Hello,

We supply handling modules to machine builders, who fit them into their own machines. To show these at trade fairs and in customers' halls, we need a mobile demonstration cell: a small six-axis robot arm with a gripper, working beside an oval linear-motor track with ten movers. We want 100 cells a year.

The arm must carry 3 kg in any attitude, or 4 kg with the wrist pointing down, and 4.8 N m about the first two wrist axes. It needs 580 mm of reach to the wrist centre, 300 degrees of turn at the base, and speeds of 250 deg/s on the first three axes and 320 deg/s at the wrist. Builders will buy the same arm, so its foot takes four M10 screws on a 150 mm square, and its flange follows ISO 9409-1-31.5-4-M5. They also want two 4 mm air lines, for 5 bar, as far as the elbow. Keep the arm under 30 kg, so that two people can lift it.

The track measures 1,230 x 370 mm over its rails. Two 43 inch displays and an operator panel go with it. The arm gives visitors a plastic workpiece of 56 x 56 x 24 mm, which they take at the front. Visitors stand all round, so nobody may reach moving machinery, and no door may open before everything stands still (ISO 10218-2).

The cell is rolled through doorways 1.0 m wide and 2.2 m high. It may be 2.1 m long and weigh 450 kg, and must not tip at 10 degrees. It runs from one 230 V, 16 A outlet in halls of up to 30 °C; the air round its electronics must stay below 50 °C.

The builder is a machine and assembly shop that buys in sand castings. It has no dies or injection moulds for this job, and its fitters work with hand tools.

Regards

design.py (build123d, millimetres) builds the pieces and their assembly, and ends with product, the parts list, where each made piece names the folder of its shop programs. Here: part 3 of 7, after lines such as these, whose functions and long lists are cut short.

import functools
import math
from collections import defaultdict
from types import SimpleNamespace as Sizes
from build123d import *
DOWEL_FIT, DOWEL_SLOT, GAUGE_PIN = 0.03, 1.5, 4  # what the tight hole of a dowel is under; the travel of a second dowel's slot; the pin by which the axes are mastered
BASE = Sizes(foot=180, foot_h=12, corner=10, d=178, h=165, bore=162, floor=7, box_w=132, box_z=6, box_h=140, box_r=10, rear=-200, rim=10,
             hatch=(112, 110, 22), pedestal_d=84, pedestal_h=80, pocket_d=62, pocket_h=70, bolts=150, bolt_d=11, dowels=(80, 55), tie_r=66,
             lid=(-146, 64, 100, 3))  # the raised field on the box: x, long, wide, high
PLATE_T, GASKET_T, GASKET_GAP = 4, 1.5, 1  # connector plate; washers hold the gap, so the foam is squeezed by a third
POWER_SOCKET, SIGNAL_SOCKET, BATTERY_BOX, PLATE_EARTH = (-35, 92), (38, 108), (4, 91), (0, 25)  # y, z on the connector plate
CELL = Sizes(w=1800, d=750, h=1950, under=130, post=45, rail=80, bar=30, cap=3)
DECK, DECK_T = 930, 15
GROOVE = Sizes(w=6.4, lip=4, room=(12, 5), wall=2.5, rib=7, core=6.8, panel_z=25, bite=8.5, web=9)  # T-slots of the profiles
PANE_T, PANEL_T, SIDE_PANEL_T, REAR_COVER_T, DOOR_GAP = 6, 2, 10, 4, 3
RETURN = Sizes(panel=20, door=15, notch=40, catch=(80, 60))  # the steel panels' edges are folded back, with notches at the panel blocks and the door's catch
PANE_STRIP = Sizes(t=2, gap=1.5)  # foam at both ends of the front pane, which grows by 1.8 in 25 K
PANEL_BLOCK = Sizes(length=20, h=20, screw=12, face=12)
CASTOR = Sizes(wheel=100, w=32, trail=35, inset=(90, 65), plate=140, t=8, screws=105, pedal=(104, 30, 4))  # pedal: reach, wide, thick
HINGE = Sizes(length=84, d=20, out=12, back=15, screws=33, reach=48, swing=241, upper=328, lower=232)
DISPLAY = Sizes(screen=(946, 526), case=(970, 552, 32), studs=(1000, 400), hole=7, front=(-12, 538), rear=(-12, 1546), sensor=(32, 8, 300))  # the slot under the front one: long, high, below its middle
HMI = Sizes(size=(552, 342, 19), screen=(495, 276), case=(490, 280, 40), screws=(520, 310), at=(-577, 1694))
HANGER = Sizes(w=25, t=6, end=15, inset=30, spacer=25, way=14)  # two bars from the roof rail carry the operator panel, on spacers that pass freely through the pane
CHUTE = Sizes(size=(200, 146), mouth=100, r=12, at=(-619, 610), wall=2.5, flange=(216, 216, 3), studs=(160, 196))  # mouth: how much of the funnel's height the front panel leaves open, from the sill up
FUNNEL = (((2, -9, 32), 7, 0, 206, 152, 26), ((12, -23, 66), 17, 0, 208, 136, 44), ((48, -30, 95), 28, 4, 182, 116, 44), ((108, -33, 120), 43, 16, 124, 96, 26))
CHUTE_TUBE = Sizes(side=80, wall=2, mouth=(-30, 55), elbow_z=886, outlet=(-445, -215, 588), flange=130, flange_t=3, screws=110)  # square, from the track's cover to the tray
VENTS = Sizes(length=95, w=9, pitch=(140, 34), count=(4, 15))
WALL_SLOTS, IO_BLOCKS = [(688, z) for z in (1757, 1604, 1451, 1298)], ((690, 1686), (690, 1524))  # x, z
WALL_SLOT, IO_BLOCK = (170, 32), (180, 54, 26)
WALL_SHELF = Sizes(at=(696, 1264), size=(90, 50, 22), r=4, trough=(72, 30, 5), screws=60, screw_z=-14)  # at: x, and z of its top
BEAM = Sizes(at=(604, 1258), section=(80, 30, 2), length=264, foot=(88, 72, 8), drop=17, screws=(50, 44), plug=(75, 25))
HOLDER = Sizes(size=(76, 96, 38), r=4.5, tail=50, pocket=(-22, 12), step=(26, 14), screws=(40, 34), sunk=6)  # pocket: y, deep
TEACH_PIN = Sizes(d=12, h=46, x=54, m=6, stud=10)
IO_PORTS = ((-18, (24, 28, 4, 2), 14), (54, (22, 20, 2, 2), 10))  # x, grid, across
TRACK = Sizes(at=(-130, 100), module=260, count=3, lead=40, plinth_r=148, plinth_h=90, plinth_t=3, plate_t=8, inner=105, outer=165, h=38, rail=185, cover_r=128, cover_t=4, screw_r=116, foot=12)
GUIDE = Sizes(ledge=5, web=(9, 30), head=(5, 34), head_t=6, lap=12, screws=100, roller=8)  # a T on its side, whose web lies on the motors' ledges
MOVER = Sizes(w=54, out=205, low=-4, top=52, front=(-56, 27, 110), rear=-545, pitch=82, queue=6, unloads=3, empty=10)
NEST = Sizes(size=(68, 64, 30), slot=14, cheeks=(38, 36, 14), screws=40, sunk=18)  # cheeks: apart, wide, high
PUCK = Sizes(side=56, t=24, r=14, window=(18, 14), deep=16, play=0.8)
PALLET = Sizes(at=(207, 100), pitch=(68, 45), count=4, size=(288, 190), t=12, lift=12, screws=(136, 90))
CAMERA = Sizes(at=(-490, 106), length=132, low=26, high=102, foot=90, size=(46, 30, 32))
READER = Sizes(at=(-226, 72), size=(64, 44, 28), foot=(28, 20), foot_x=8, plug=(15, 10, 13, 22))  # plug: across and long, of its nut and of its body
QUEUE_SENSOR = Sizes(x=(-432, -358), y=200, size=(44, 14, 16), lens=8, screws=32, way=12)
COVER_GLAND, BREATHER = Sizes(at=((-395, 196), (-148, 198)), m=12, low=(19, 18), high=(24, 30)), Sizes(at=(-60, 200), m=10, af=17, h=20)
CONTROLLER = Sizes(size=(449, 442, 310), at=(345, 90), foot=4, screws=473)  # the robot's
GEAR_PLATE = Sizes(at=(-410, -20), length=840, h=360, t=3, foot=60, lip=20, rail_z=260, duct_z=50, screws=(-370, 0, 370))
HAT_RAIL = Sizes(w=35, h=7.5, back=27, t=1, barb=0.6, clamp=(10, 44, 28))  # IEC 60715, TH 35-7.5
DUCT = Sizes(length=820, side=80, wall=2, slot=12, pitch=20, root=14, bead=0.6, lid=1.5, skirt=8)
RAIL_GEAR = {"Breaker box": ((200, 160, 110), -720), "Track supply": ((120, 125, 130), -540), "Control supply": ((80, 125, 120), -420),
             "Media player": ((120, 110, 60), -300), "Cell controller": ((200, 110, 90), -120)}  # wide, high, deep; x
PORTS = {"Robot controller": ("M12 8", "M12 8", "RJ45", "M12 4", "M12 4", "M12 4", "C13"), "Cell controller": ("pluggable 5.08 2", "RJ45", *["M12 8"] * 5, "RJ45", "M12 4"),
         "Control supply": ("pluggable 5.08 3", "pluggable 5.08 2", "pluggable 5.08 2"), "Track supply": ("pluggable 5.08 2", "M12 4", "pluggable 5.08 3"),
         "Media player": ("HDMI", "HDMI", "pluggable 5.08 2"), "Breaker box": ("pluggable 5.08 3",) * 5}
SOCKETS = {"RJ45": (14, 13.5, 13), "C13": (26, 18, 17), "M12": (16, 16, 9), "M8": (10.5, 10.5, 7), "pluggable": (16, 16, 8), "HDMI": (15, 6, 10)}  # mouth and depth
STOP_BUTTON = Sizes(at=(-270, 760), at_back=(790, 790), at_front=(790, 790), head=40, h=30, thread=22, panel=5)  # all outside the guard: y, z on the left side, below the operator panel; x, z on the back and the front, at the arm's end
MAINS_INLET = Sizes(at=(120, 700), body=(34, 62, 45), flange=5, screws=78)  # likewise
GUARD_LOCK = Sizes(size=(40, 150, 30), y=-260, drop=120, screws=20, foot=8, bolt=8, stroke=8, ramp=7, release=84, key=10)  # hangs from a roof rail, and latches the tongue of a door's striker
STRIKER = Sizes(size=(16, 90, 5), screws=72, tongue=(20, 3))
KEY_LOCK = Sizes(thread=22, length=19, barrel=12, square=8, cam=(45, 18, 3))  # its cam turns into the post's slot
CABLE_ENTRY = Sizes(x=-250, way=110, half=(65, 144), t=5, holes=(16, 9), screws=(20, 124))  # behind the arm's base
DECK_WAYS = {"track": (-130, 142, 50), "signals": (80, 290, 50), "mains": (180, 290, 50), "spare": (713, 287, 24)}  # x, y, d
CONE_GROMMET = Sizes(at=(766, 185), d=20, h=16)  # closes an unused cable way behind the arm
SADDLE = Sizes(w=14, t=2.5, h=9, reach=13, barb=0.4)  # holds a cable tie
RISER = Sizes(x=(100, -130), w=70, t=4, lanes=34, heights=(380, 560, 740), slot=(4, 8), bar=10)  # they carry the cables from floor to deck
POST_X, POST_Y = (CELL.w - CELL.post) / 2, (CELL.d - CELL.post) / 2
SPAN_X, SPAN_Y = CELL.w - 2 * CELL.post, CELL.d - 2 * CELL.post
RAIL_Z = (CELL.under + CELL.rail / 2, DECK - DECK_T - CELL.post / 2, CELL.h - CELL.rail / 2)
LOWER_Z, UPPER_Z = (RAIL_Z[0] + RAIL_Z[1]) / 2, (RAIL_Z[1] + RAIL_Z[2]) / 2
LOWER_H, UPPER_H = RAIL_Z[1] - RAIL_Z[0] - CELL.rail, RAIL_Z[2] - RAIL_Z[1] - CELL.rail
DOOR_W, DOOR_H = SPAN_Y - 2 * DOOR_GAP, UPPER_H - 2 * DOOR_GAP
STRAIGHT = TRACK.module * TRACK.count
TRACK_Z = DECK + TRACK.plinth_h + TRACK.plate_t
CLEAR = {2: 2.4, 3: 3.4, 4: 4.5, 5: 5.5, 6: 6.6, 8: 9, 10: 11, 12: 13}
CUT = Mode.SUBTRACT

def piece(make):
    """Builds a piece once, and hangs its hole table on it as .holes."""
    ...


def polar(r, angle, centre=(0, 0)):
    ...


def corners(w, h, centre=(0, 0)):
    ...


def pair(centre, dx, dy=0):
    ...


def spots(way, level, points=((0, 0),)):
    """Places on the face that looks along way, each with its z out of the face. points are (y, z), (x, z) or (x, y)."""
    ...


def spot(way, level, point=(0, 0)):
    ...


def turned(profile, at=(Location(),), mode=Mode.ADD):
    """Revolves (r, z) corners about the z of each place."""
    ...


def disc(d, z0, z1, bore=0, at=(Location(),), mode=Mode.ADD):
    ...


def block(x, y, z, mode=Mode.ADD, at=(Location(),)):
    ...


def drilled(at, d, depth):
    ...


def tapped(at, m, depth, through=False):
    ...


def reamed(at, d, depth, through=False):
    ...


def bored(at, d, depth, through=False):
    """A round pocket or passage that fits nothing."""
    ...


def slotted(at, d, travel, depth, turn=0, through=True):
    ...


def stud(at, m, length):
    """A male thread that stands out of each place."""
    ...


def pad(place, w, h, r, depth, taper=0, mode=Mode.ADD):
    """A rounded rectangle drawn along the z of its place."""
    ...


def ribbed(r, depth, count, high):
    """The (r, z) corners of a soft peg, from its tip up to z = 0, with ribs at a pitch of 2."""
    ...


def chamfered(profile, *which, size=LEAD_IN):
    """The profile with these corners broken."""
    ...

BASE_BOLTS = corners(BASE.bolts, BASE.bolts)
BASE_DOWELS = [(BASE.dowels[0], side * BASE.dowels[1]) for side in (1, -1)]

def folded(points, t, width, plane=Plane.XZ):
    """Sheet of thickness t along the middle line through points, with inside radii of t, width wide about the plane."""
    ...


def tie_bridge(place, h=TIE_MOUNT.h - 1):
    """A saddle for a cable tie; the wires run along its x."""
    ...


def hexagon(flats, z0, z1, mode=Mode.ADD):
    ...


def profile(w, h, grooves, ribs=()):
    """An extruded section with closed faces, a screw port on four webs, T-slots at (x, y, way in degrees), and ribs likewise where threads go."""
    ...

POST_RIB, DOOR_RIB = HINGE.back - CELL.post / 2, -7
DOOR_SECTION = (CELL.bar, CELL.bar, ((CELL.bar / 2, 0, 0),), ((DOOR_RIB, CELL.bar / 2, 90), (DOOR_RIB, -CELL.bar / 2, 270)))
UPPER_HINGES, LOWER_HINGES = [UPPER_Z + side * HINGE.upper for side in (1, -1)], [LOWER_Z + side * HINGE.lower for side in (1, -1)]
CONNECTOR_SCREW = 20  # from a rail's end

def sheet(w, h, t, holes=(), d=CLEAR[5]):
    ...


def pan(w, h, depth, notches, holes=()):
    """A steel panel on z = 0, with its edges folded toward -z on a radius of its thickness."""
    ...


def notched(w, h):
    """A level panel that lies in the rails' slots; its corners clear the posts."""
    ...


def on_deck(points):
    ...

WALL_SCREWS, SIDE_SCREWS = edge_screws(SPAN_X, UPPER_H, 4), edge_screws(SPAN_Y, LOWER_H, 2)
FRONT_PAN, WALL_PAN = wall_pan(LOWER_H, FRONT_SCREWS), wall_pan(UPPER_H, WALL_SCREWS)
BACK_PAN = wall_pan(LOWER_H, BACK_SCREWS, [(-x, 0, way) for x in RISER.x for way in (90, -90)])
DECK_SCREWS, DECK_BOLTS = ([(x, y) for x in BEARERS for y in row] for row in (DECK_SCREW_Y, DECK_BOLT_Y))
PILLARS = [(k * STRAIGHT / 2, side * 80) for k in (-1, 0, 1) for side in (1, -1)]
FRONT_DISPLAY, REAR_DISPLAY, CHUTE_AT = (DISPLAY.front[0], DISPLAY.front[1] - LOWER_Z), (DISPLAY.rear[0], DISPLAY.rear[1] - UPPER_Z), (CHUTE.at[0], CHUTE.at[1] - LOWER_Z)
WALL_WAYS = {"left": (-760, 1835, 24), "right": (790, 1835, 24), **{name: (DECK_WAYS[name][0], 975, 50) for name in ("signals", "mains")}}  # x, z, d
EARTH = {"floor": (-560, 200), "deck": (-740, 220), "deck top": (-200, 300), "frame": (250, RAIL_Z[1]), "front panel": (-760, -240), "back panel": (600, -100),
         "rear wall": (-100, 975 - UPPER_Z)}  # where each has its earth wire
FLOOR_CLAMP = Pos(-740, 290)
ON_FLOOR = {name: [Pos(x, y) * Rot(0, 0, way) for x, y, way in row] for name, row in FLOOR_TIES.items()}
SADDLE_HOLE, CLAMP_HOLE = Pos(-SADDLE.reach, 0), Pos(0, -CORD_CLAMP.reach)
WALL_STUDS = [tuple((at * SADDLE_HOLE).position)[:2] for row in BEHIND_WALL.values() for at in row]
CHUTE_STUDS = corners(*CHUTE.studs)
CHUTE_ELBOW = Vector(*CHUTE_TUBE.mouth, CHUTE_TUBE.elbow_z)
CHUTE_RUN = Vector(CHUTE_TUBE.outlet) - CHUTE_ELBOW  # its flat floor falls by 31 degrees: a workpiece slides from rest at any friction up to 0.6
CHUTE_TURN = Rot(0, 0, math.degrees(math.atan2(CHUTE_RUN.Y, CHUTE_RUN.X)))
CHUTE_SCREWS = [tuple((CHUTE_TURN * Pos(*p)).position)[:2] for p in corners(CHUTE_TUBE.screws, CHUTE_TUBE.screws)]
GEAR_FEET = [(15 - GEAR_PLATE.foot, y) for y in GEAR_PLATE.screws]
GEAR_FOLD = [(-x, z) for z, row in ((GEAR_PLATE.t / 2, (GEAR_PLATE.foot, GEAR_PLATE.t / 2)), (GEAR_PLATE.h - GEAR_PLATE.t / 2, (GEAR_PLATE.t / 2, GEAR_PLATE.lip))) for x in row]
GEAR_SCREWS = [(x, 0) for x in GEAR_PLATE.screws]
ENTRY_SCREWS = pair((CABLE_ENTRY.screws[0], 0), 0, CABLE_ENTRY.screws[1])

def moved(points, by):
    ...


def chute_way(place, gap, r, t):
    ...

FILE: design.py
@piece
def make_deck():
    with BuildPart() as deck:
        block(SPAN_X - 2, SPAN_Y - 2, (-DECK_T, 0))
        bored(spots("+Z", 0, DECK_SCREWS), 11, DECK_T / 2)
        drilled(spots("+Z", 0, DECK_SCREWS), CLEAR[6], DECK_T)
        tapped(spots("+Z", 0, [EARTH["deck"], EARTH["deck top"]]), 5, DECK_T, True)
        tapped(spots("+Z", 0, on_deck(BASE_BOLTS)), 10, DECK_T, True)
        reamed(spots("+Z", 0, on_deck(BASE_DOWELS)), 6 - DOWEL_FIT, DECK_T, True)
        tapped(spots("+Z", 0, [(x + TRACK.at[0], y + TRACK.at[1]) for x, y in PILLARS]), 6, DECK_T, True)
        tapped(spots("-Z", -DECK_T, DECK_BOLTS), 6, 10)
        tapped(spots("+Z", 0, moved(CHUTE_SCREWS, CHUTE_TUBE.mouth) + on_deck([(CABLE_ENTRY.x + side * x, y) for x, y in ENTRY_SCREWS for side in (1, -1)])), 5, DECK_T, True)
        for x, y, d in (*DECK_WAYS.values(), (*CONE_GROMMET.at, CONE_GROMMET.d), (*on_deck([(CABLE_ENTRY.x, 0)])[0], CABLE_ENTRY.way)):
            bored(spots("+Z", 0, [(x, y)]), d, DECK_T, True)
        chute_way(Pos(*CHUTE_TUBE.mouth, -DECK_T), 2.5, 6.5, DECK_T)
    return deck.part


@piece
def make_entry_half():
    """Two of them close the deck round the arm's cables, once the plugs are through"""
    with BuildPart() as half:
        pad(Pos(CABLE_ENTRY.half[0] / 2, 0), *CABLE_ENTRY.half, 3, CABLE_ENTRY.t)
        for d, (across, high) in zip(CABLE_ENTRY.holes, (POWER_SOCKET, SIGNAL_SOCKET)):
            disc(d, 0, CABLE_ENTRY.t, at=[Pos(0, -across) * Rot(0, 0, 180)], mode=CUT)
        disc(CLEAR[5], 0, CABLE_ENTRY.t, at=spots("+Z", 0, ENTRY_SCREWS), mode=CUT)
    return half.part


@piece
def make_floor():
    with BuildPart() as floor:
        notched(SPAN_X, SPAN_Y)
        tapped(spots("+Z", PANE_T, [EARTH["floor"], *pair(CONTROLLER.at, CONTROLLER.screws), *moved([(-y, x) for x, y in GEAR_FEET], GEAR_PLATE.at)]), 5, PANE_T, True)
        tapped([Pos(0, 0, PANE_T) * place for place in (FLOOR_CLAMP * CLAMP_HOLE, *(at for row in ON_FLOOR.values() for at in row))], 5, PANE_T, True)
    return floor.part


@piece
def make_mounting_plate():
    """It stands on its foot at z = 0, and its face is x = 0"""
    with BuildPart() as plate:
        folded(GEAR_FOLD, GEAR_PLATE.t, GEAR_PLATE.length)
        disc(CLEAR[5], -GEAR_PLATE.t, 0, at=spots("-Z", 0, GEAR_FEET) + spots("+X", 0, [(y, z) for y in GEAR_PLATE.screws for z in (GEAR_PLATE.duct_z, GEAR_PLATE.rail_z)]), mode=CUT)
    return plate.part


RISER_SCREWS = [(0, side * (LOWER_H / 2 - PANEL_BLOCK.screw), side * 90) for side in (1, -1)]
RISER_BARS = {side: [Pos(side * RISER.lanes / 2, z - LOWER_Z) * Rot(0, 0, 90) for z in RISER.heights] for side in (1, -1)}


@piece
def make_cable_riser():
    """The signal cables are tied to its front, and the mains to its back"""
    with BuildPart() as riser:
        sheet(RISER.w, LOWER_H - 2, RISER.t, [p[:2] for p in RISER_SCREWS])
        for place in RISER_BARS[1] + RISER_BARS[-1]:
            for p in pair((0, 0), 0, RISER.bar + RISER.slot[0]):
                pad(place * Pos(*p), *RISER.slot[::-1], 1, RISER.t, mode=CUT)
    return riser.part


@piece
def make_roof_panel():
    with BuildPart() as panel:
        notched((SPAN_X - CELL.bar) / 2, SPAN_Y)
    return panel.part


def display_window(centre):
    pad(Pos(*centre), DISPLAY.screen[0] + 2, DISPLAY.screen[1] + 2, 2, PANEL_T, mode=CUT)
    disc(5, 0, PANEL_T, at=spots("+Z", 0, corners(*DISPLAY.studs, centre)), mode=CUT)


@piece
def make_front_panel():
    with BuildPart() as panel:
        pan(*FRONT_PAN)
        display_window(FRONT_DISPLAY)
        pad(Pos(FRONT_DISPLAY[0], FRONT_DISPLAY[1] - DISPLAY.sensor[2]), *DISPLAY.sensor[:2], 2, PANEL_T, mode=CUT)
        pad(Pos(CHUTE_AT[0], CHUTE_AT[1] + (CHUTE.mouth - CHUTE.size[1]) / 2), CHUTE.size[0], CHUTE.mouth, 12, PANEL_T, mode=CUT)
        disc(BUTTON_HOLE, 0, PANEL_T, at=[Pos(*FRONT_BUTTON_ON)], mode=CUT)
        disc(5, 0, PANEL_T, at=spots("+Z", 0, [*moved(CHUTE_STUDS, CHUTE_AT), EARTH["front panel"], *FRONT_STUDS]), mode=CUT)
    return panel.part


BUTTON_HOLE = STOP_BUTTON.thread + 0.3  # IEC 60947-5-1, D22, in a wall of 6 at most
BACK_BUTTON_ON = (-STOP_BUTTON.at_back[0], STOP_BUTTON.at_back[1] - LOWER_Z)
FRONT_BUTTON_ON = (STOP_BUTTON.at_front[0], STOP_BUTTON.at_front[1] - LOWER_Z)
FRONT_SADDLES = [spot("-Z", 0, FRONT_BUTTON_ON) * Rot(0, 0, 90) * Pos(below, 0) for below in (140, 390)]
FRONT_STUDS = [tuple((at * SADDLE_HOLE).position)[:2] for at in FRONT_SADDLES]


@piece
def make_back_panel():
    with BuildPart() as panel:
        pan(*BACK_PAN)
        disc(5, 0, PANEL_T, at=[Pos(*EARTH["back panel"])], mode=CUT)
        disc(BUTTON_HOLE, 0, PANEL_T, at=[Pos(*BACK_BUTTON_ON)], mode=CUT)
    return panel.part


@piece
def make_rear_wall():
    with BuildPart() as wall:
        pan(*WALL_PAN)
        display_window(REAR_DISPLAY)
        slotted([Pos(x, z - UPPER_Z, PANEL_T) for x, z in WALL_SLOTS], WALL_SLOT[1], WALL_SLOT[0] - WALL_SLOT[1], PANEL_T)
        disc(CLEAR[5], 0, PANEL_T, at=spots("+Z", 0, [p for x, z in IO_BLOCKS for p in pair((x, z - UPPER_Z), IO_BLOCK[0] - 20)]), mode=CUT)
        for x, z, d in (*WALL_WAYS.values(), *((x, z, 24) for x, z in IO_BLOCKS)):
            disc(d, 0, PANEL_T, at=[Pos(x, z - UPPER_Z)], mode=CUT)
        disc(5, 0, PANEL_T, at=spots("+Z", 0, [EARTH["rear wall"], *WALL_STUDS]), mode=CUT)
        disc(CLEAR[5], 0, PANEL_T, at=spots("+Z", 0, moved(moved(LEDGE_SCREWS, WALL_SHELF.at) + moved(BEAM_SCREWS, BEAM.at), (0, -UPPER_Z))), mode=CUT)
    return wall.part


@piece
def make_rear_cover():
    """Shuts in the rear display and the cables behind the wall, with vents below and above"""
    with BuildPart() as cover:
        sheet(SPAN_X + 20, UPPER_H + 20, REAR_COVER_T)
        drilled(spots("+Z", REAR_COVER_T, [p[:2] for p in WALL_SCREWS]), 7, REAR_COVER_T)  # with room for the sheet to grow
        slotted([Pos(0, 0, REAR_COVER_T) * place for place in GridLocations(VENTS.pitch[0], UPPER_H - 80, 10, 2)], VENTS.w, VENTS.length - VENTS.w, REAR_COVER_T)
    return cover.part


STOP_BUTTON_ON, MAINS_INLET_ON = ((-y, z - LOWER_Z) for y, z in (STOP_BUTTON.at, MAINS_INLET.at))
INLET_SCREWS = pair(MAINS_INLET_ON, 0, MAINS_INLET.screws)
PANEL_CLAMPS = [spot("-Z", 0, MAINS_INLET_ON) * Rot(0, 0, 90) * Pos(below, 0) for below in (120, 280)]
PANEL_SADDLE = spot("-Z", 0, STOP_BUTTON_ON) * Rot(0, 0, 90) * Pos(140, 0)
PANEL_HOLDS = [tuple(place.position)[:2] for place in (PANEL_SADDLE * SADDLE_HOLE, *(at * CLAMP_HOLE for at in PANEL_CLAMPS))]


@piece
def make_side_panel():
    with BuildPart() as panel:
        sheet(CELL.d - 10, LOWER_H + 10, SIDE_PANEL_T)
        bored(spots("+Z", SIDE_PANEL_T, [STOP_BUTTON_ON]), STOP_BUTTON.head + 16, SIDE_PANEL_T - STOP_BUTTON.panel)
        bored(spots("+Z", STOP_BUTTON.panel, [STOP_BUTTON_ON]), BUTTON_HOLE, STOP_BUTTON.panel, True)
        pad(Pos(*MAINS_INLET_ON), MAINS_INLET.body[0] + 0.6, MAINS_INLET.body[1] + 0.6, 4.5, SIDE_PANEL_T, mode=CUT)
        drilled(spots("+Z", SIDE_PANEL_T, [p[:2] for p in SIDE_SCREWS] + INLET_SCREWS + PANEL_HOLDS), CLEAR[5], SIDE_PANEL_T)
    return panel.part


STRAP_Y = CELL.d / 2 - HINGE.back - HINGE.reach + 7
LOCK_Y = 35 - DOOR_W / 2
STRAP_SCREWS = [p for z in LOWER_HINGES for p in pair((STRAP_Y, z - LOWER_Z), 0, 24)]
DOOR_PAN = (DOOR_W, LOWER_H - 2 * DOOR_GAP, RETURN.door, [(0, RETURN.catch[0], 180, RETURN.catch[1])])
STRIKER_Z = RAIL_Z[2] - GUARD_LOCK.drop


@piece
def make_cabinet_door():
    with BuildPart() as door:
        pan(*DOOR_PAN)
        drilled(spots("+Z", PANEL_T, STRAP_SCREWS), CLEAR[5], PANEL_T)
        disc(KEY_LOCK.thread + 0.3, 0, PANEL_T, at=[Pos(LOCK_Y, 0)], mode=CUT)
        slotted([Pos(0, 0, PANEL_T) * place for place in GridLocations(*VENTS.pitch, *VENTS.count)], VENTS.w, VENTS.length - VENTS.w, PANEL_T)
    return door.part


def stile(*rows):
    with BuildPart() as part:
        extrude(profile(*DOOR_SECTION), DOOR_H / 2, both=True)
        drilled(spots("-X", -CELL.bar / 2, pair((0, 0), 0, DOOR_H - CELL.bar)), CLEAR[8], CELL.bar)
        bored(spots("-X", -CELL.bar / 2, pair((0, 0), 0, DOOR_H - CELL.bar)), 15, (CELL.bar - GROOVE.wall) / 2)
        for holes in rows:
            tapped(holes, 5, GROOVE.rib, True)
    return part.part


@piece
def make_hinge_stile():
    return stile(spots("+Y", CELL.bar / 2, [p for z in UPPER_HINGES for p in pair((DOOR_RIB, z - UPPER_Z), 0, 24)]))

@piece
def make_handle_stile():
    """It takes the striker at either end, as the left door is the right one turned over."""
    strikers = [p for side in (1, -1) for p in pair((DOOR_RIB, side * (STRIKER_Z - UPPER_Z)), 0, STRIKER.screws)]
    return stile(spots("-Y", -CELL.bar / 2, pair((DOOR_RIB, 0), 0, 44)), spots("+Y", CELL.bar / 2, strikers))


@piece
def make_door_bar():
    half = DOOR_W / 2 - CELL.bar
    with BuildPart() as bar:
        extrude(profile(*DOOR_SECTION), half, both=True)
        tapped(spots("+Z", half), 8, 18)
        tapped(spots("-Z", -half), 8, 18)
    return bar.part


@piece
def make_door_pane():
    with BuildPart() as pane:
        block(DOOR_W - 2 * (CELL.bar - GROOVE.bite), DOOR_H - 2 * (CELL.bar - GROOVE.bite), (-PANE_T, 0))
        bored(spots("+Z", 0, [(GUARD_LOCK.y, RAIL_Z[2] - GUARD_LOCK.release - UPPER_Z)]), GUARD_LOCK.key + 2, PANE_T, True)  # for the lock's release key
    return pane.part


HMI_AT = (HMI.at[0], HMI.at[1] - UPPER_Z)
FRONT_PANE_W = SPAN_X + 2 * (GROOVE.lip + GROOVE.room[1] - PANE_STRIP.gap)
HMI_WINDOW = (HMI.case[0] + 4, HMI.case[1] + 4, 6)


@piece
def make_front_pane():
    with BuildPart() as pane:
        block(FRONT_PANE_W, UPPER_H + 2 * GROOVE.bite, (-PANE_T, 0))
        pad(Pos(*HMI_AT, -PANE_T), *HMI_WINDOW, PANE_T, mode=CUT)
        bored(spots("+Z", 0, corners(*HMI.screws, HMI_AT)), HANGER.way, PANE_T, True)
    return pane.part


HANGER_TOP = RAIL_Z[2] - HMI.at[1]


@piece
def make_panel_hanger():
    low = -HMI.screws[1] / 2
    with BuildPart() as hanger:
        with BuildSketch() as outline:
            half, reach, top = HANGER.w / 2, HANGER.inset + HANGER.end, HANGER_TOP + HANGER.end
            Polygon((-half, low - HANGER.end), (half, low - HANGER.end), (half, top - 2 * HANGER.end), (reach, top - 2 * HANGER.end), (reach, top), (-half, top), align=None)
            fillet(outline.vertices(), 5)
        extrude(amount=HANGER.t)
        disc(CLEAR[5] + 0.5, 0, HANGER.t, at=spots("+Z", 0, pair((0, 0), 0, HMI.screws[1])), mode=CUT)
        disc(CLEAR[6], 0, HANGER.t, at=[Pos(HANGER.inset, HANGER_TOP)], mode=CUT)
    return hanger.part


CHUTE_MITRE = CHUTE_RUN.get_angle(Vector(0, 0, -1)) / 2
AT_DROP = Pos(CHUTE_ELBOW) * CHUTE_TURN
AT_SLIDE = AT_DROP * Rot(0, 180 - 2 * CHUTE_MITRE, 0) * Rot(0, 0, 180)
CHUTE_ENDS = {"Drop tube": Plane.XY.offset(TRACK_Z + TRACK.h + TRACK.cover_t - CHUTE_TUBE.elbow_z), "Slide tube": Plane.XY.offset(round(CHUTE_RUN.length))}
AT_FUNNEL = spot("-Y", -POST_Y - PANEL_BLOCK.face, CHUTE.at)
THROAT = AT_FUNNEL.inverse() * AT_SLIDE * spot("-Z", round(CHUTE_RUN.length) + 1.5) * Rot(0, 0, 90)
LEDGE_SCREWS, BEAM_SCREWS = pair((0, WALL_SHELF.screw_z), WALL_SHELF.screws), corners(*BEAM.screws, (0, -BEAM.drop))
HOLDER_SCREWS = pair((0, HOLDER.screws[1]), HOLDER.screws[0])
CAMERA_FOLD = [(CAMERA.foot, 1), (1, 1), (1, CAMERA.high)]
CAMERA_SCREWS, CAMERA_FEET = pair((24 - CAMERA.length / 2, CAMERA.high - 16), 24), pair((CAMERA.foot / 2, 20), 0, 60)


def funnel_body(wall):
    sections = [(Pos(0, 0, -wall), *(v + 2 for v in CHUTE.size), CHUTE.r + 1),
                *((Pos(x, y, -back) * Rot(0, -turn, 0) * Rot(tilt, 0, 0), *sizes) for (x, y, back), turn, tilt, *sizes in FUNNEL),
                (THROAT, CHUTE_TUBE.side + 2, CHUTE_TUBE.side + 2, 4)]
    with BuildPart() as body:
        for place, w, h, r in sections:
            with BuildSketch(Plane(place)):
                RectangleRounded(w + 2 * wall, h + 2 * wall, r + wall)
        loft()
    return body.part


@piece
def make_delivery_tray():
    """A funnel that curves from the chute's end to the panel's opening, which is z = 0. Its floor dips behind the sill, where the give-away comes to rest."""
    w, h, t = CHUTE.flange
    with BuildPart() as tray:
        pad(spot("-Z", 0), w, h, CHUTE.r, t)
        add(funnel_body(CHUTE.wall))
        add(funnel_body(0), mode=CUT)
        disc(CLEAR[5] + 0.5, -t, 0, at=spots("+Z", 0, CHUTE_STUDS), mode=CUT)
    return tray.part


@piece
def make_chute_tube(name):
    """It starts at the elbow's mitre. A workpiece is 70 across at most, and an arm would have to reach 992 and round the elbow"""
    with BuildPart() as tube:
        for side, mode in ((CHUTE_TUBE.side, Mode.ADD), (CHUTE_TUBE.side - 2 * CHUTE_TUBE.wall, CUT)):
            block(side, side, (-CHUTE_TUBE.side, CHUTE_ENDS[name].origin.Z + CHUTE_TUBE.side), mode)
        split(bisect_by=Plane(Rot(0, -CHUTE_MITRE, 0)))
        split(bisect_by=CHUTE_ENDS[name], keep=Keep.BOTTOM)
    return tube.part


@piece
def make_chute_flange():
    with BuildPart() as flange:
        sheet(CHUTE_TUBE.flange, CHUTE_TUBE.flange, CHUTE_TUBE.flange_t, corners(CHUTE_TUBE.screws, CHUTE_TUBE.screws))
        block(CHUTE_TUBE.side + 0.2, CHUTE_TUBE.side + 0.2, (0, CHUTE_TUBE.flange_t), CUT)
    return flange.part


@piece
def make_wall_shelf():
    """A solid ledge with a trough for the mastering pins; its back is y = 0 and its top z = 0."""
    (w, d, h), (length, wide, deep) = WALL_SHELF.size, WALL_SHELF.trough
    with BuildPart() as shelf:
        pad(Pos(0, -d / 2, -h), w, d, WALL_SHELF.r, h)
        pad(Pos(0, -d / 2, -deep), length, wide, 6, deep, mode=CUT)
        tapped(spots("+Y", 0, LEDGE_SCREWS), 5, 12)
    return shelf.part


@piece
def make_holder_beam():
    w, h, wall = BEAM.section
    with BuildPart() as beam:
        block(w, h, (0, BEAM.length))
        block(w - 2 * wall, h - 2 * wall, (0, BEAM.length), CUT)
        drilled(spots("-Y", -h / 2, [(x, BEAM.length - y) for x, y in HOLDER_SCREWS]), CLEAR[5], wall)
    return beam.part


@piece
def make_beam_foot():
    w, h, t = BEAM.foot
    with BuildPart() as foot:
        pad(Pos(0, -BEAM.drop), w, h, 5, t)
        tapped(spots("+Z", t, BEAM_SCREWS), 5, t, True)
    return foot.part


@piece
def make_beam_plug():
    """Closes the beam's mouth, and takes the holder's screws."""
    w, h = BEAM.plug
    with BuildPart() as plug:
        block(w, h, (0, HOLDER.tail))
        tapped(spots("-Y", -h / 2, [(x, HOLDER.tail - y) for x, y in HOLDER_SCREWS]), 5, 14)
    return plug.part


@piece
def make_sample_holder():
    """Its top is z = 0, and the beam lies on it from y = 0 back."""
    (w, d, h), (y, deep), (out, t) = HOLDER.size, HOLDER.pocket, HOLDER.step
    with BuildPart() as holder:
        pad(Pos(out / 2, HOLDER.tail - d / 2, -h), w + out, d, HOLDER.r, h)
        block((w / 2, w), 2 * d, (t - h, 0), CUT)
        pad(Pos(0, y, -deep), *NEST_SLOT, deep, mode=CUT)
        tapped(spots("+Z", t - h, [(TEACH_PIN.x, y)]), TEACH_PIN.m, t, True)
        bored(spots("-Z", -h, HOLDER_SCREWS), 10, HOLDER.sunk)
        drilled(spots("+Z", 0, HOLDER_SCREWS), CLEAR[5], h - HOLDER.sunk)
    return holder.part


@piece
def make_camera_bracket():
    half = CAMERA.length / 2
    with BuildPart() as bracket:
        folded(CAMERA_FOLD, 2, CAMERA.length)
        with BuildSketch(Plane.YZ):
            Polygon((48 - half, CAMERA.high), (48 - half, CAMERA.high - 36), (half, CAMERA.low), (half, CAMERA.high), align=None)
        extrude(amount=3, mode=CUT)
        disc(CLEAR[4], -1, 3, at=spots("+X", 0, CAMERA_SCREWS) + spots("+Z", 0, CAMERA_FEET), mode=CUT)
    return bracket.part


# ---------------------------------------------------------------- Track: its pieces lie about its middle
MODULE_X = [(k - (TRACK.count - 1) / 2) * TRACK.module for k in range(TRACK.count)]
CURVE_X = STRAIGHT / 2 + TRACK.lead
# Each motor stands on the plate by two pins and two screws of its own, and takes one screw of the cover
MOTOR_SCREWS = Sizes(straight=pair((0, -TRACK.screw_r), TRACK.module - 60), curved=[polar(TRACK.screw_r, a, (CURVE_X, 0)) for a in (60, -60)])
MOTOR_PINS = Sizes(straight=pair((0, -TRACK.screw_r), TRACK.module - 100), curved=pair((CURVE_X - TRACK.lead / 2, 0), 0, 2 * TRACK.screw_r), d=6)
COVER_SCREWS = Sizes(straight=[(0, -TRACK.screw_r)], curved=[(CURVE_X + TRACK.screw_r, 0)])
PALLET_AT, READER_ON, CAMERA_ON, CHUTE_ON = ((x - TRACK.at[0], y - TRACK.at[1]) for x, y in (PALLET.at, READER.at, CAMERA.at, CHUTE_TUBE.mouth))
SENSORS_ON, GLANDS_ON, BREATHER_ON = (moved(row, (-TRACK.at[0], -TRACK.at[1])) for row in ([(x, QUEUE_SENSOR.y) for x in QUEUE_SENSOR.x], COVER_GLAND.at, [BREATHER.at]))
SENSOR_SCREWS = [p for at in SENSORS_ON for p in pair(at, QUEUE_SENSOR.screws)]
READER_FOOT = (READER_ON[0] + READER.foot_x, READER_ON[1])
COVER_WAYS = [(CAMERA_ON[0] - 30, CAMERA_ON[1] + 30), (READER_ON[0] + 100, READER_ON[1] + 10)]


def round_track(holes):
    return [(side * x, side * y) for side in (1, -1) for x, y in [*holes.curved, *((m + u, v) for m in MODULE_X for u, v in holes.straight)]]


def oval(length, r, t, z=0):
    with BuildSketch(Plane.XY.offset(z)) as outline:
        SlotCenterToCenter(length, 2 * r)
    extrude(outline.sketch, t)


def hairpin(x0, x1, inner, outer, z0, z1):
    """A band that runs from x0, round a half turn about x1, and back."""
    with BuildSketch(Plane.XY.offset(z0)) as band:
        with BuildLine():
            Polyline((x1, inner), (x0, inner), (x0, outer), (x1, outer))
            ThreePointArc((x1, outer), (x1 + outer, 0), (x1, -outer))
            Polyline((x1, -outer), (x0, -outer), (x0, -inner), (x1, -inner))
            ThreePointArc((x1, -inner), (x1 + inner, 0), (x1, inner))
        make_face()
    extrude(band.sketch, z1 - z0, dir=(0, 0, 1))


@piece
def make_plinth_half():
    with BuildPart() as half:
        with BuildSketch():
            SlotCenterToCenter(STRAIGHT, 2 * TRACK.plinth_r)
            SlotCenterToCenter(STRAIGHT, 2 * (TRACK.plinth_r - TRACK.plinth_t), mode=CUT)
        extrude(amount=-TRACK.plinth_h)
        split(bisect_by=Plane.XZ)
    return half.part


@piece
def make_track_plate():
    with BuildPart() as plate:
        oval(STRAIGHT, TRACK.plinth_r + 6, TRACK.plate_t)
        pad(Pos(-STRAIGHT / 4 + 10, 0), STRAIGHT / 2 + 40, 110, 20, TRACK.plate_t, mode=CUT)
        drilled(spots("+Z", TRACK.plate_t, PILLARS), CLEAR[6], TRACK.plate_t)
        tapped(spots("+Z", TRACK.plate_t, round_track(MOTOR_SCREWS)), 5, TRACK.plate_t, True)
        reamed(spots("+Z", TRACK.plate_t, round_track(MOTOR_PINS)), MOTOR_PINS.d, TRACK.plate_t, True)
        chute_way(Pos(*CHUTE_ON), 2, 3, TRACK.plate_t)
    return plate.part


@piece
def make_track_cover():
    t = TRACK.cover_t
    with BuildPart() as cover:
        oval(2 * CURVE_X, TRACK.cover_r, t)
        disc(CLEAR[5], 0, t, at=spots("+Z", 0, round_track(COVER_SCREWS)), mode=CUT)
        chute_way(Pos(*CHUTE_ON), 1, 1, t)
        disc(24, 0, t, at=spots("+Z", 0, COVER_WAYS), mode=CUT)
        tapped(spots("+Z", t, [*corners(*PALLET.screws, PALLET_AT), *((CAMERA_ON[0] + v, CAMERA_ON[1] - u) for u, v in CAMERA_FEET)]), 4, t, True)
        disc(QUEUE_SENSOR.way, 0, t, at=spots("+Z", 0, SENSORS_ON), mode=CUT)
        for m, points in ((3, SENSOR_SCREWS), (5, [READER_FOOT]), (COVER_GLAND.m, GLANDS_ON), (BREATHER.m, BREATHER_ON)):
            tapped(spots("+Z", t, points), m, t, True)
    return cover.part


NEST_SLOT = (PUCK.side + PUCK.play, PUCK.t + PUCK.play, 4.2)


@piece
def make_nest():
    """Its top is z = 0. The cheeks reach up to the middle of the standing workpiece, so that no thrust of the track tips it out."""
    (w, d, h), (apart, wide, high) = NEST.size, NEST.cheeks
    with BuildPart() as nest:
        pad(Pos(0, 0, -h), w, d, 4, h)
        block((apart / 2, w / 2), wide, (0, high), at=[Location(), Rot(0, 0, 180)])
        pad(Pos(0, 0, -NEST.slot), *NEST_SLOT, NEST.slot + high, mode=CUT)
        bored(spots("+Z", 0, pair((0, 0), 0, NEST.screws)), 9, NEST.sunk)
        drilled(spots("+Z", -NEST.sunk, pair((0, 0), 0, NEST.screws)), CLEAR[4], h - NEST.sunk)
    return nest.part


@piece
def make_pallet_base():
    with BuildPart() as base:
        pad(Location(), *PALLET.size, 6, PALLET.t)
        drilled(spots("+Z", PALLET.t, corners(*PALLET.screws)), CLEAR[4], PALLET.t)
    return base.part


PALLET_PLACES = list(GridLocations(*PALLET.pitch, PALLET.count, PALLET.count))


@piece
def make_pallet_grid():
    with BuildPart() as grid:
        with BuildSketch():
            RectangleRounded(*PALLET.size, 6)
            with Locations(PALLET_PLACES):
                RectangleRounded(*NEST_SLOT, mode=CUT)
        extrude(amount=PALLET.t)
        drilled(spots("+Z", PALLET.t, corners(*PALLET.screws)), CLEAR[4], PALLET.t)
    return grid.part


# ---------------------------------------------------------------- Bought parts of the cell
def guide_screws(r, curved=False, modules=(0,)):
    """The places, at a radius, of the screws that hold a guide to its motors."""
    if curved:
        return [Pos(CURVE_X - back, 0) * Rot(0, 0, side * a) * spot("+X", r, (0, TRACK.h / 2)) for a, back in ((45, 0), (90, TRACK.lead / 2)) for side in (1, -1)]
    return spots("-Y", -r, [(x + u, TRACK.h / 2) for x in modules for u in (-GUIDE.screws, 0, GUIDE.screws)])


def ports(name):
    """On the robot controller's front, or under a unit on the rail, each over a slot of the duct."""
    row = [k - (len(PORTS[name]) - 1) / 2 for k in range(len(PORTS[name]))]
    if name not in RAIL_GEAR:
        return spots("-Y", -CONTROLLER.size[1] / 2, [(40 * k, 30) for k in row])
    w, h, d = RAIL_GEAR[name][0]
    return spots("-Y", -h / 2, [(-k * (w // len(row) // DUCT.pitch) * DUCT.pitch, DUCT.side / 2) for k in row])


def socket(place, plug):
    w, h, depth = SOCKETS[plug.split()[0]]
    disc(w, -depth, 0, at=[place], mode=CUT) if plug.startswith("M") else block(w, h, (-depth, 0), CUT, [place])
    disc(3, -depth, -0.5, at=[place])


INLET_BEHIND, INLET_BELOW = spot("-Z", -DISPLAY.case[2], (100, -240)), spot("-Y", -DISPLAY.case[1] / 2, (420, -DISPLAY.case[2] / 2))
IO_SOCKET = spot("-Z", 10) * Rot(0, 0, 90)
HMI_SOCKET, VIDEO_INPUT, MOTOR_TERMINAL = spot("-Z", -HMI.case[2], (-180, 110)), Pos(-320, 0), spot("+Y", -TRACK.inner, (0, TRACK.h / 2))


def track_band(curved, length, inner, outer, z0, z1):
    if curved:
        hairpin(STRAIGHT / 2, CURVE_X, inner, outer, z0, z1)
    else:
        block(length, (-outer, -inner), (z0, z1))


@piece
def make_track_motor(curved):
    own, pins, cover = (holes.curved if curved else holes.straight for holes in (MOTOR_SCREWS, MOTOR_PINS, COVER_SCREWS))
    with BuildPart() as module:
        track_band(curved, TRACK.module, TRACK.inner, TRACK.outer, 0, TRACK.h)
        track_band(curved, TRACK.module, TRACK.outer, TRACK.outer + GUIDE.ledge, 0, GUIDE.web[0])
        turned(chamfered([(0, 0), (0, -6), (MOTOR_PINS.d / 2 - 0.01, -6), (MOTOR_PINS.d / 2 - 0.01, 0)], 2), spots("+Z", 0, pins))
        drilled(spots("+Z", TRACK.h, own), CLEAR[5], TRACK.h)
        bored(spots("+Z", TRACK.h, own), 10, TRACK.h - TRACK.foot)
        tapped(spots("+Z", TRACK.h, cover), 5, 10)
        tapped(guide_screws(TRACK.outer, curved), 5, 10)
    return module.part


@piece
def make_guide(curved):
    """Straight and curve meet in a half lap, so that a mover's rollers cross the joint one at a time"""
    with BuildPart() as guide:
        track_band(curved, 2 * CURVE_X, TRACK.outer, TRACK.rail - GUIDE.head_t, *GUIDE.web)
        track_band(curved, 2 * CURVE_X, TRACK.rail - GUIDE.head_t, TRACK.rail, *GUIDE.head)
        block((STRAIGHT / 2, CURVE_X), 2 * TRACK.rail, (GUIDE.lap, 0 if curved else TRACK.h), CUT, [Location(), Rot(0, 0, 180)])
        drilled(guide_screws(TRACK.rail, curved, MODULE_X), CLEAR[5], TRACK.rail - TRACK.outer + 1)
        bored(guide_screws(TRACK.rail, curved, MODULE_X), 10, 7)
    return guide.part


NEST_Y = 28 - MOVER.out


@piece
def make_mover():
    """Eight rollers hold it captive on the head of the guide; the outer two are sprung, and follow it into the curves. They are drawn fixed"""
    r, behind = GUIDE.roller / 2, GUIDE.head_t + 0.1 + GUIDE.roller / 2 - TRACK.rail
    with BuildPart() as mover:
        block(MOVER.w, (-MOVER.out, 15 - TRACK.outer), (TRACK.h + 1, MOVER.top))  # its magnet plate lies over the coils
        block(MOVER.w, (-MOVER.out, -TRACK.rail - 1), (MOVER.low, MOVER.top))
        fillet(mover.edges().filter_by(Axis.Z).group_by(Axis.Y)[0], 3)
        block(2 * GUIDE.roller, (-MOVER.out, behind + r), (MOVER.low, GUIDE.head[0] - 1))
        for z in (GUIDE.head[0] - r, GUIDE.head[1] + r):
            disc(GUIDE.roller, -1, GUIDE.head_t + 1, at=spots("+Y", -TRACK.rail - 1, pair((0, z), MOVER.w - 20)))  # below and above the head
        for z0, z1 in ((0, GUIDE.web[0] - 0.5), (GUIDE.web[1] + 0.5, MOVER.top - 10)):
            disc(GUIDE.roller, z0, z1, at=[Pos(0, behind)])  # behind it
        disc(GUIDE.roller, *GUIDE.head, at=spots("+Z", 0, pair((0, -TRACK.rail - r), 24)))  # before it
        bored(spots("-Y", -MOVER.out, pair((0, TRACK.h / 2), MOVER.w - 26)), 6, 2)
        tapped(spots("+Z", MOVER.top, pair((0, NEST_Y), 0, NEST.screws)), 4, 9)
    return mover.part


@piece
def make_workpiece():
    with BuildPart() as puck:
        pad(Pos(0, 0, -PUCK.t / 2), PUCK.side, PUCK.side, PUCK.r, PUCK.t)
        fillet(puck.edges().filter_by(Plane.XY), 4.5)
        pad(Pos(0, 0, PUCK.t / 2 - PUCK.deep), *PUCK.window, 2, PUCK.deep, mode=CUT)
    return puck.part


@piece
def make_profile_connector():
    """The pin stands in a rail's port; its head lies behind the lips of a slot."""
    with BuildPart() as connector:
        disc(GROOVE.core - 0.1, 0, CONNECTOR_SCREW + 10)
        disc(GROOVE.w - 0.2, -GROOVE.lip, 0)
        block(GROOVE.room[0] - 0.2, GROOVE.room[0] - 0.2, (-GROOVE.lip - 3, -GROOVE.lip))
    return connector.part


@piece
def make_slot_nut():
    with BuildPart() as nut:
        block(GROOVE.room[0] - 0.4, GROOVE.room[0] - 0.4, (-GROOVE.lip - 4.6, -GROOVE.lip))
        block(GROOVE.w - 0.6, GROOVE.room[0] - 0.4, (-GROOVE.lip, -1.5))  # its neck stands between the lips
        tapped(spots("+Z", -1.5), 6, GROOVE.lip + 3.1, True)
    return nut.part


@piece
def make_panel_block():
    """Its foot, toward +x, twists tight in a slot; z = 0 is the middle of the frame."""
    with BuildPart() as part:
        block((PANEL_BLOCK.screw - PANEL_BLOCK.h, PANEL_BLOCK.screw), PANEL_BLOCK.length, (-CELL.post / 2, PANEL_BLOCK.face))
        block((0, PANEL_BLOCK.screw + GROOVE.lip + 2), PANEL_BLOCK.length, GROOVE.w)
        tapped(spots("+Z", PANEL_BLOCK.face), 5, PANEL_BLOCK.face + CELL.post / 2, True)
    return part.part


@piece
def make_pane_strip():
    with BuildPart() as strip:
        block(PANE_STRIP.t, UPPER_H, (-PANE_T, 0))
    return strip.part


@piece
def make_post_cap():
    with BuildPart() as cap:
        pad(Location(), CELL.post, CELL.post, 3, CELL.cap)
        turned([(0, 0), (0, -10), *ribbed(GROOVE.core / 2 - 0.1, 10, 4, 0.5)])
    return cap.part


@piece
def make_castor_fork():
    top, r = CELL.under - CASTOR.t, CASTOR.wheel / 2
    with BuildPart() as fork:
        with BuildSketch(Plane.XZ) as cheek:
            Polygon((-30, top - 12), (CASTOR.trail - 8, r - 16), (CASTOR.trail + 16, r - 6), (32, top - 12), align=None)
            fillet(cheek.vertices().sort_by(Axis.Y)[:2], 10)
        extrude(amount=CASTOR.w / 2 + 4, both=True)
        block(300, CASTOR.w + 1, (0, top - 17), CUT)
        disc(68, top - 14, top - 6)
        disc(20.1, top - 14, top - 6, mode=CUT)
        disc(27, top - 17, top - 14, mode=CUT)
        reach, wide, t = CASTOR.pedal
        pad(Pos((reach + 20) / 2, 0, top - 17), reach - 20, wide, 6, t)  # the brake's pedal stands out over the wheel
        disc(12, -CASTOR.w / 2 - 7, CASTOR.w / 2 + 7, at=spots("+Y", 0, [(CASTOR.trail, r)]))
    return fork.part


@piece
def make_castor_stem():
    top = CELL.under - CASTOR.t
    with BuildPart() as stem:
        turned([(0, top - 16.5), (13, top - 16.5), (13, top - 14.05), (10, top - 14.05), (10, top - 6), (34, top - 6), (34, top), (0, top)])
        stud(spots("+Z", top), 12, 14)
    return stem.part


@piece
def make_castor_wheel():
    half, r = CASTOR.w / 2, CASTOR.wheel / 2
    with BuildPart() as wheel:
        disc(CASTOR.wheel, -half, half, 12.1)
        fillet(wheel.edges().filter_by(GeomType.CIRCLE).group_by(SortBy.RADIUS)[-1], 8)
        disc(2 * r - 26, -5, 0, 30, [spot("+Z", half), spot("-Z", -half)], CUT)
    return wheel.part


@piece
def make_hinge_block():
    """Its pin is z, and x points away from the post."""
    with BuildPart() as part:
        disc(HINGE.d, -HINGE.length / 2, HINGE.length / 2)
        block((-HINGE.out, 0), HINGE.d, HINGE.length)
        block(40, 40, 44.4, CUT)
        disc(8, -23, 23)
        drilled(spots("+X", HINGE.d / 2, pair((0, 0), 0, 2 * HINGE.screws)), CLEAR[5], HINGE.d + 2)
        bored(spots("+X", HINGE.d / 2, pair((0, 0), 0, 2 * HINGE.screws)), 10, HINGE.d / 2)
    return part.part


@piece
def make_hinge_strap():
    with BuildPart() as strap:
        disc(HINGE.d, -22, 22)
        block((0.5 - HINGE.out, 5 - HINGE.out), (-HINGE.reach, -3), 44)
        block((-HINGE.out, 5 - HINGE.out), (-HINGE.reach, 14 - HINGE.reach), 44)
        disc(8.1, -22, 22, mode=CUT)
        drilled(spots("+X", 5 - HINGE.out, pair((7 - HINGE.reach, 0), 0, 24)), CLEAR[5], 5)
    return strap.part


@piece
def make_door_handle():
    """Its foot laps over the post, and is the door's stop."""
    with BuildPart() as handle:
        pad(Pos(-6, 0), 28, 62, 4, 5)
        pad(Location(), 8, 30, 3, 18)
        drilled(spots("+Z", 5, pair((0, 0), 0, 44)), CLEAR[5], 5)
    return handle.part


KEY_NOSE = (-KEY_LOCK.length, 3 - KEY_LOCK.length)  # a nose on the barrel runs in a notch of the housing
CAM_SEAT = -KEY_LOCK.length - 0.4


@piece
def make_lock_housing():
    with BuildPart() as housing:
        turned([(0, 0), (14, 0), (14, 3), (10, 9), (0, 9)])
        stud(spots("-Z", 0), KEY_LOCK.thread, KEY_LOCK.length)
        disc(KEY_LOCK.barrel + 0.1, -KEY_LOCK.length, 9, mode=CUT)
        disc(KEY_LOCK.barrel + 4.1, 5, 9, mode=CUT)
        block((-1.5, 12), (-1.5, 12), KEY_NOSE, CUT)
    return housing.part


@piece
def make_lock_barrel():
    with BuildPart() as barrel:
        disc(KEY_LOCK.barrel, CAM_SEAT, 5)
        disc(KEY_LOCK.barrel + 4, 5, 9)
        block((0, 9), 3, KEY_NOSE)
        block(KEY_LOCK.square, KEY_LOCK.square, (CAM_SEAT - 2.5, CAM_SEAT))
        block(2, 8, (-4, 9), CUT)  # keyway
        tapped(spots("-Z", CAM_SEAT - 2.5), 5, 11)
    return barrel.part


@piece
def make_lock_cam():
    reach, wide, t = KEY_LOCK.cam
    with BuildPart() as cam:
        pad(Pos((reach - wide / 2) / 2, 0, -t), reach + wide / 2, wide, 6, t)
        block(KEY_LOCK.square + 0.1, KEY_LOCK.square + 0.1, (-t, 0), CUT)
    return cam.part


# A guard lock lies on z = 0 with its screws on the x axis; a spring throws its bolt, and a solenoid draws it.
# Without power a triangular key (DIN 22417 M5), put through the door's pane, draws it; and a door that is pushed shut lifts it by its ramp
BOLT_AT = spot("+Y", -GUARD_LOCK.drop, (0, GUARD_LOCK.size[2] / 2))
BOLT_ENDS = (-5, 20)


@piece
def make_guard_lock():
    (w, length, t), (wide, thick) = GUARD_LOCK.size, STRIKER.tongue
    with BuildPart() as lock:
        pad(Pos(0, -GUARD_LOCK.drop / 2), w, length, 3, t)
        block(wide + 8, thick + 2, (0, t - 3), CUT, [Pos(0, -GUARD_LOCK.drop)])
        block(GUARD_LOCK.bolt + 0.1, GUARD_LOCK.bolt + 0.1, (BOLT_ENDS[0], BOLT_ENDS[1] + GUARD_LOCK.stroke), CUT, [BOLT_AT])
        disc(GUARD_LOCK.key, 0, 8, at=[Pos(0, -GUARD_LOCK.release)], mode=CUT)
        with BuildSketch(Plane((0, -GUARD_LOCK.release, 1))):
            RegularPolygon(3.5, 3, rotation=90)  # the release's spindle, drawn fixed
        extrude(amount=7)
        drilled(spots("+Z", t, pair((0, 0), GUARD_LOCK.screws)), CLEAR[6], t)
        bored(spots("+Z", t, pair((0, 0), GUARD_LOCK.screws)), 11, t - GUARD_LOCK.foot)
    return lock.part


@piece
def make_guard_bolt():
    with BuildPart() as bolt:
        block(GUARD_LOCK.bolt, GUARD_LOCK.bolt, BOLT_ENDS, at=[BOLT_AT])
        chamfer(bolt.edges().group_by(Axis.Y)[0].sort_by(Axis.Z)[0], GUARD_LOCK.ramp)
    return bolt.part


@piece
def make_door_striker():
    (w, length, t), (wide, thick) = STRIKER.size, STRIKER.tongue
    eye = (GUARD_LOCK.y + (DOOR_W - CELL.bar) / 2 - DOOR_RIB, CELL.post - CELL.bar + GUARD_LOCK.size[2] / 2)
    with BuildPart() as striker:
        pad(Location(), w, length, 4, t)
        block((0, eye[0] + wide / 2), 50, (0, t))
        block(wide, thick, (0, eye[1] + 10), at=[Pos(eye[0], 0)])
        chamfer(striker.edges().group_by(Axis.Z)[-1].filter_by(Axis.X), 1)
        block(GUARD_LOCK.bolt + 2, GUARD_LOCK.bolt + 1, 2 * thick, CUT, [spot("+Y", 0, eye)])
        drilled(spots("+Z", t, pair((0, 0), 0, STRIKER.screws)), CLEAR[5], t)
    return striker.part


@piece
def make_door_catch(depth):
    """Sits in a post's slot, which runs along z; the door shuts on it depth behind the frame's face."""
    with BuildPart() as catch:
        block((-CELL.post / 2, CELL.post / 2 - depth), (0, 26), 50)
        block((-CELL.post / 2, GROOVE.w / 2), (0, DOOR_GAP - 1), 50)
        block(GROOVE.w, (-GROOVE.lip - 2, 0), 50)
    return catch.part


@piece
def make_display(inlet):
    with BuildPart() as display:
        block(*DISPLAY.case[:2], (-DISPLAY.case[2], 0))
        block(*DISPLAY.screen, (0, 0.5))
        block(DISPLAY.studs[0] + 20, 24, (-2, 0), at=spots("+Z", 0, pair((0, 0), 0, DISPLAY.studs[1])))
        drilled(spots("+Z", 0, corners(*DISPLAY.studs)), DISPLAY.hole, 2)
        socket(inlet, "C13")
        socket(inlet * VIDEO_INPUT, "HDMI")
    return display.part


@piece
def make_operator_panel():
    w, h, t = HMI.size
    with BuildPart() as panel:
        pad(Location(), w, h, 10, t)
        pad(Pos(0, 0, t - 2), w - 14, h - 14, 5, 2, mode=CUT)
        block(*HMI.screen, (t - 3, t), CUT)
        pad(Pos(0, 0, -HMI.case[2]), *HMI.case[:2], 5, HMI.case[2])
        tapped(spots("-Z", 0, corners(*HMI.screws)), 5, 11)
        socket(HMI_SOCKET, "M12 8")
    return panel.part


@piece
def make_io_block():
    w, h, t = IO_BLOCK
    with BuildPart() as part:
        pad(Location(), w, h, 14, t)
        pad(Location(), w + 32, h - 14, 16, t / 2)
        drilled(spots("+Z", t / 2, pair((0, 0), w + 14)), CLEAR[5], t / 2)
        for x, grid, d in IO_PORTS:
            bored([Pos(x, 0, t) * place for place in GridLocations(*grid)], d, 8)
        tapped(spots("-Z", 0, pair((0, 0), w - 20)), 5, 12)
        disc(20, 0, IO_SOCKET.position.Z, mode=CUT)
        socket(IO_SOCKET, "M12 8")
    return part.part


@piece
def make_camera():
    """Its back is on z = 0, and it looks along -x."""
    length, t, h = CAMERA.size
    with BuildPart() as camera:
        pad(Location(), length, h, 3, t)
        disc(24, 0, 10, at=spots("-X", -length / 2, [(0, t / 2)]))
        tapped(spots("-Z", 0, pair((0, 0), 24)), 4, 8)
    return camera.part


READER_SOCKET = spot("+X", READER.size[0] / 2, (10, READER.size[2] - 10))


@piece
def make_tag_reader():
    with BuildPart() as reader:
        pad(Location(), *READER.size[:2], 5, READER.size[2])
        chamfer(reader.edges().group_by(Axis.Z)[-1], 2)
        tapped(spots("-Z", 0, [(READER.foot_x, 0)]), 5, 10)
        stud([READER_SOCKET], 12, READER.plug[1] - 2)
    return reader.part


@piece
def make_reader_foot():
    d, h = READER.foot
    with BuildPart() as foot:
        turned(chamfered([(0, 0), (d / 2, 0), (d / 2, h), (0, h)], 1, 2))
        stud(spots("-Z", 0), 5, 8)
        stud(spots("+Z", h), 5, 8)
    return foot.part


@piece
def make_reader_plug():
    """M12, IEC 61076-2-101."""
    nut, grip, body, length = READER.plug
    with BuildPart() as plug:
        turned(chamfered([(0, 0), (nut / 2, 0), (nut / 2, grip), (body / 2, grip), (body / 2, grip + length - 8), (4, grip + length), (0, grip + length)], 1, 2))
        tapped(spots("-Z", 0), 12, grip - 1, True)
    return plug.part


@piece
def make_queue_sensor():
    """It looks along y at the movers, and is plugged from below."""
    w, d, h = QUEUE_SENSOR.size
    with BuildPart() as sensor:
        pad(Location(), w, d, 2, h)
        chamfer(sensor.edges().group_by(Axis.Z)[-1], 1)
        disc(QUEUE_SENSOR.lens, 0, 1, at=spots("+Y", d / 2, pair((0, h / 2), QUEUE_SENSOR.lens + 3)))
        drilled(spots("+Z", h, pair((0, 0), QUEUE_SENSOR.screws)), CLEAR[3], h)
        bored(spots("+Z", h, pair((0, 0), QUEUE_SENSOR.screws)), 6.5, h / 2)
        socket(spot("-Z", 0), "M8 3")
    return sensor.part


@piece
def make_cover_fitting(m, af, h):
    """A blanked gland or a breather: a hexagon under a domed cap."""
    with BuildPart() as fitting:
        hexagon(af, 0, 5)
        turned(chamfered([(0, 5), (af / 2 - 0.5, 5), (af / 2 - 0.5, h), (0, h)], 2, size=af / 4))
        stud(spots("-Z", 0), m, 8)
    return fitting.part


@piece
def make_teach_pin():
    r = TEACH_PIN.d / 2
    with BuildPart() as pin:
        turned([(0, 0), (r, 0), (r, TEACH_PIN.h - r), (0.5, TEACH_PIN.h), (0, TEACH_PIN.h)])
        stud(spots("-Z", 0), TEACH_PIN.m, TEACH_PIN.stud)
    return pin.part


BOX_GLAND, BOX_GLAND_L = spot("+Z", HAT_RAIL.h + RAIL_GEAR["Breaker box"][0][2], (-70, -60)), 22


@piece
def make_robot_controller():
    w, d, h = CONTROLLER.size
    with BuildPart() as unit:
        pad(Location(), w, d, 4, h)
        block(w + 40, 30, (0, CONTROLLER.foot))
        drilled(spots("+Z", CONTROLLER.foot, pair((0, 0), CONTROLLER.screws)), CLEAR[5], CONTROLLER.foot)
        for place, plug in zip(ports("Robot controller"), PORTS["Robot controller"]):
            socket(place, plug)
    return unit.part


BOTH_SIDES = [Location(), Rot(0, 0, 180)]


def on_rail(w, h, d):
    """A case whose two latches snap behind the lips of the rail, which lies along x on z = 0."""
    edge, under = HAT_RAIL.w / 2, HAT_RAIL.h - HAT_RAIL.t
    pad(Pos(0, 0, HAT_RAIL.h), w, h, 2, d)
    block(w - 2, (edge, edge + 1.2), (under - 2, HAT_RAIL.h), at=BOTH_SIDES)
    block(w - 2, (edge - HAT_RAIL.barb, edge), (under - 2, under), at=BOTH_SIDES)  # their ramps aren't drawn


@piece
def make_end_clamp():
    with BuildPart() as clamp:
        on_rail(*HAT_RAIL.clamp)
    return clamp.part


@piece
def make_rail_unit(name):
    with BuildPart() as unit:
        on_rail(*RAIL_GEAR[name][0])
        for place, plug in zip(ports(name), PORTS[name]):
            socket(place, plug)
        if name == "Breaker box":
            turned(chamfered([(0, 0), (10, 0), (10, BOX_GLAND_L), (0, BOX_GLAND_L)], 2, size=3), [BOX_GLAND])  # M16 cable gland
    return unit.part


@piece
def make_hat_rail():
    with BuildPart() as part:
        block(GEAR_PLATE.length, HAT_RAIL.back, (0, HAT_RAIL.h))
        block(GEAR_PLATE.length, HAT_RAIL.w, (HAT_RAIL.h - HAT_RAIL.t, HAT_RAIL.h))
        block(GEAR_PLATE.length, HAT_RAIL.back - 2 * HAT_RAIL.t, (HAT_RAIL.t, HAT_RAIL.h), CUT)
        drilled(spots("+Z", HAT_RAIL.t, GEAR_SCREWS), CLEAR[6], HAT_RAIL.t)
    return part.part


@piece
def make_wiring_duct():
    side, length = DUCT.side, DUCT.length
    with BuildPart() as duct:
        block(length, side, (0, side))
        block(length, side + 2 * DUCT.bead, (side - DUCT.skirt + 2, side))
        block(length, side - 2 * DUCT.wall, (DUCT.wall, side), CUT)
        block(DUCT.slot, 2 * side, (DUCT.root, side), CUT, GridLocations(DUCT.pitch, 0, length // DUCT.pitch - 1, 1))
        drilled(spots("+Z", DUCT.wall, GEAR_SCREWS), CLEAR[6], DUCT.wall)
    return duct.part


@piece
def make_duct_lid():
    inside = DUCT.side + 2 * DUCT.bead
    with BuildPart() as lid:
        block(DUCT.length, inside + 2 * DUCT.lid, (-DUCT.skirt, DUCT.lid))
        block(DUCT.length, inside, (2 - DUCT.skirt, 0), CUT)
        block(DUCT.length, DUCT.side, (-DUCT.skirt, 0), CUT)
    return lid.part


@piece
def make_stop_button():
    r = STOP_BUTTON.head / 2
    with BuildPart() as button:
        turned([(0, -45), (10, -45), (10, 0), (r + 6, 0), (r + 6, 3), (12, 3), (12, 16), (r, 18), (r - 2, STOP_BUTTON.h - 2), (0, STOP_BUTTON.h)])
        stud(spots("-Z", 0), STOP_BUTTON.thread, 12)
    return button.part


@piece
def make_mains_inlet():
    """IEC 60320 C20 below, the breaker's rocker above."""
    (w, h, depth), t = MAINS_INLET.body, MAINS_INLET.flange
    with BuildPart() as inlet:
        pad(Location(), w + 8, MAINS_INLET.screws + 14, 6, t)
        pad(Pos(0, 0, -depth), w, h, 4.5, depth)
        pad(Pos(0, -16, t - 20), 29, 21, 3.5, 20, mode=CUT)
        block(5, 2, (t - 20, t - 4), at=[Pos(x, y - 16) for x, y in ((-6.5, -4), (6.5, -4), (0, 4))])
        pad(Pos(0, 16, t), 22, 20, 2, 4)
        drilled(spots("+Z", t, pair((0, 0), 0, MAINS_INLET.screws)), CLEAR[5], t)
    return inlet.part


@piece
def make_grommet(d):
    """Its ribs grip in a plate, and catch behind a panel."""
    with BuildPart() as grommet:
        turned([(d / 2 - 2, -PANEL_T - 4), *ribbed(d / 2, PANEL_T + 4, 2, 0.7), (d / 2 + 4, 0), (d / 2 + 3, 3), (d / 2 - 2, 3)])
    return grommet.part

@piece
def make_cone_grommet():
    r, h = CONE_GROMMET.d / 2, CONE_GROMMET.h
    with BuildPart() as grommet:
        turned([(0, h - 2), (3, h - 2), (r - 2, 2), (r - 2, -PANEL_T - 4), *ribbed(r, PANEL_T + 4, 2, 0.7), (r + 4, 0), (r + 3, 3), (r, 3), (5, h), (0, h)])
    return grommet.part


GLAND_Z = BASE.rear - GASKET_GAP - PLATE_T - CABLE_ENTRY.x
GLANDS = {"Power": spot("-Y", -46, (0, GLAND_Z)), "Signal": spot("-Y", -35, (0, GLAND_Z))}  # where the arm's cables leave their plugs


@piece
def make_power_plug():
    with BuildPart() as plug:
        pad(Pos(0, 0, 10), 31, 47, 2, 12)
        pad(Pos(0, 0, 22), 36, 52, 4, 48)
        disc(24, -22, 0, at=[GLANDS["Power"]])
    return plug.part


@piece
def make_signal_plug():
    with BuildPart() as plug:
        turned([(0, 8), (9.5, 8), (9.5, 20), (13, 20), (13, 34), (11, 34), (11, 56), (0, 58)])
        disc(16, -35, 0, at=[GLANDS["Signal"]])
    return plug.part


@piece
def make_slot_grommet():
    length, w = WALL_SLOT
    with BuildPart() as grommet:
        oval(length - w, w / 2 + 5, 3)
        oval(length - w, w / 2, 3 + PANEL_T)
        oval(length - w, w / 2 + 0.7, 1, 3 + PANEL_T)
        slotted([Pos(0, 0, 4 + PANEL_T)], w - 4, length - w, PANEL_T + 3)
    return grommet.part


@piece
def make_earth_stud():
    with BuildPart() as part:
        disc(11, 0, 1)
        hexagon(8, 1, 5)
        disc(5, 5, 9)
        stud(spots("-Z", 0), 5, 6)
    return part.part


@piece
def make_cable_saddle():
    """Screws into the floor."""
    with BuildPart() as saddle:
        disc(SADDLE.w, 0, SADDLE.t)
        tie_bridge(Pos(0, 0, 1), SADDLE.h - 1)
        stud(spots("-Z", 0), 5, PANE_T)
    return saddle.part


@piece
def make_stud_saddle():
    """Its boss screws onto a stud."""
    with BuildPart() as saddle:
        pad(Pos(-SADDLE.reach / 2, 0), SADDLE.reach + SADDLE.w, SADDLE.w, 3, SADDLE.t)
        tie_bridge(Pos(0, 0, 1), SADDLE.h - 1)
        disc(SADDLE.w - 2, 0, SADDLE.h - 1, at=[SADDLE_HOLE])
        tapped([SADDLE_HOLE * Pos(0, 0, SADDLE.h - 1)], 5, SADDLE.h - 1, True)
    return saddle.part
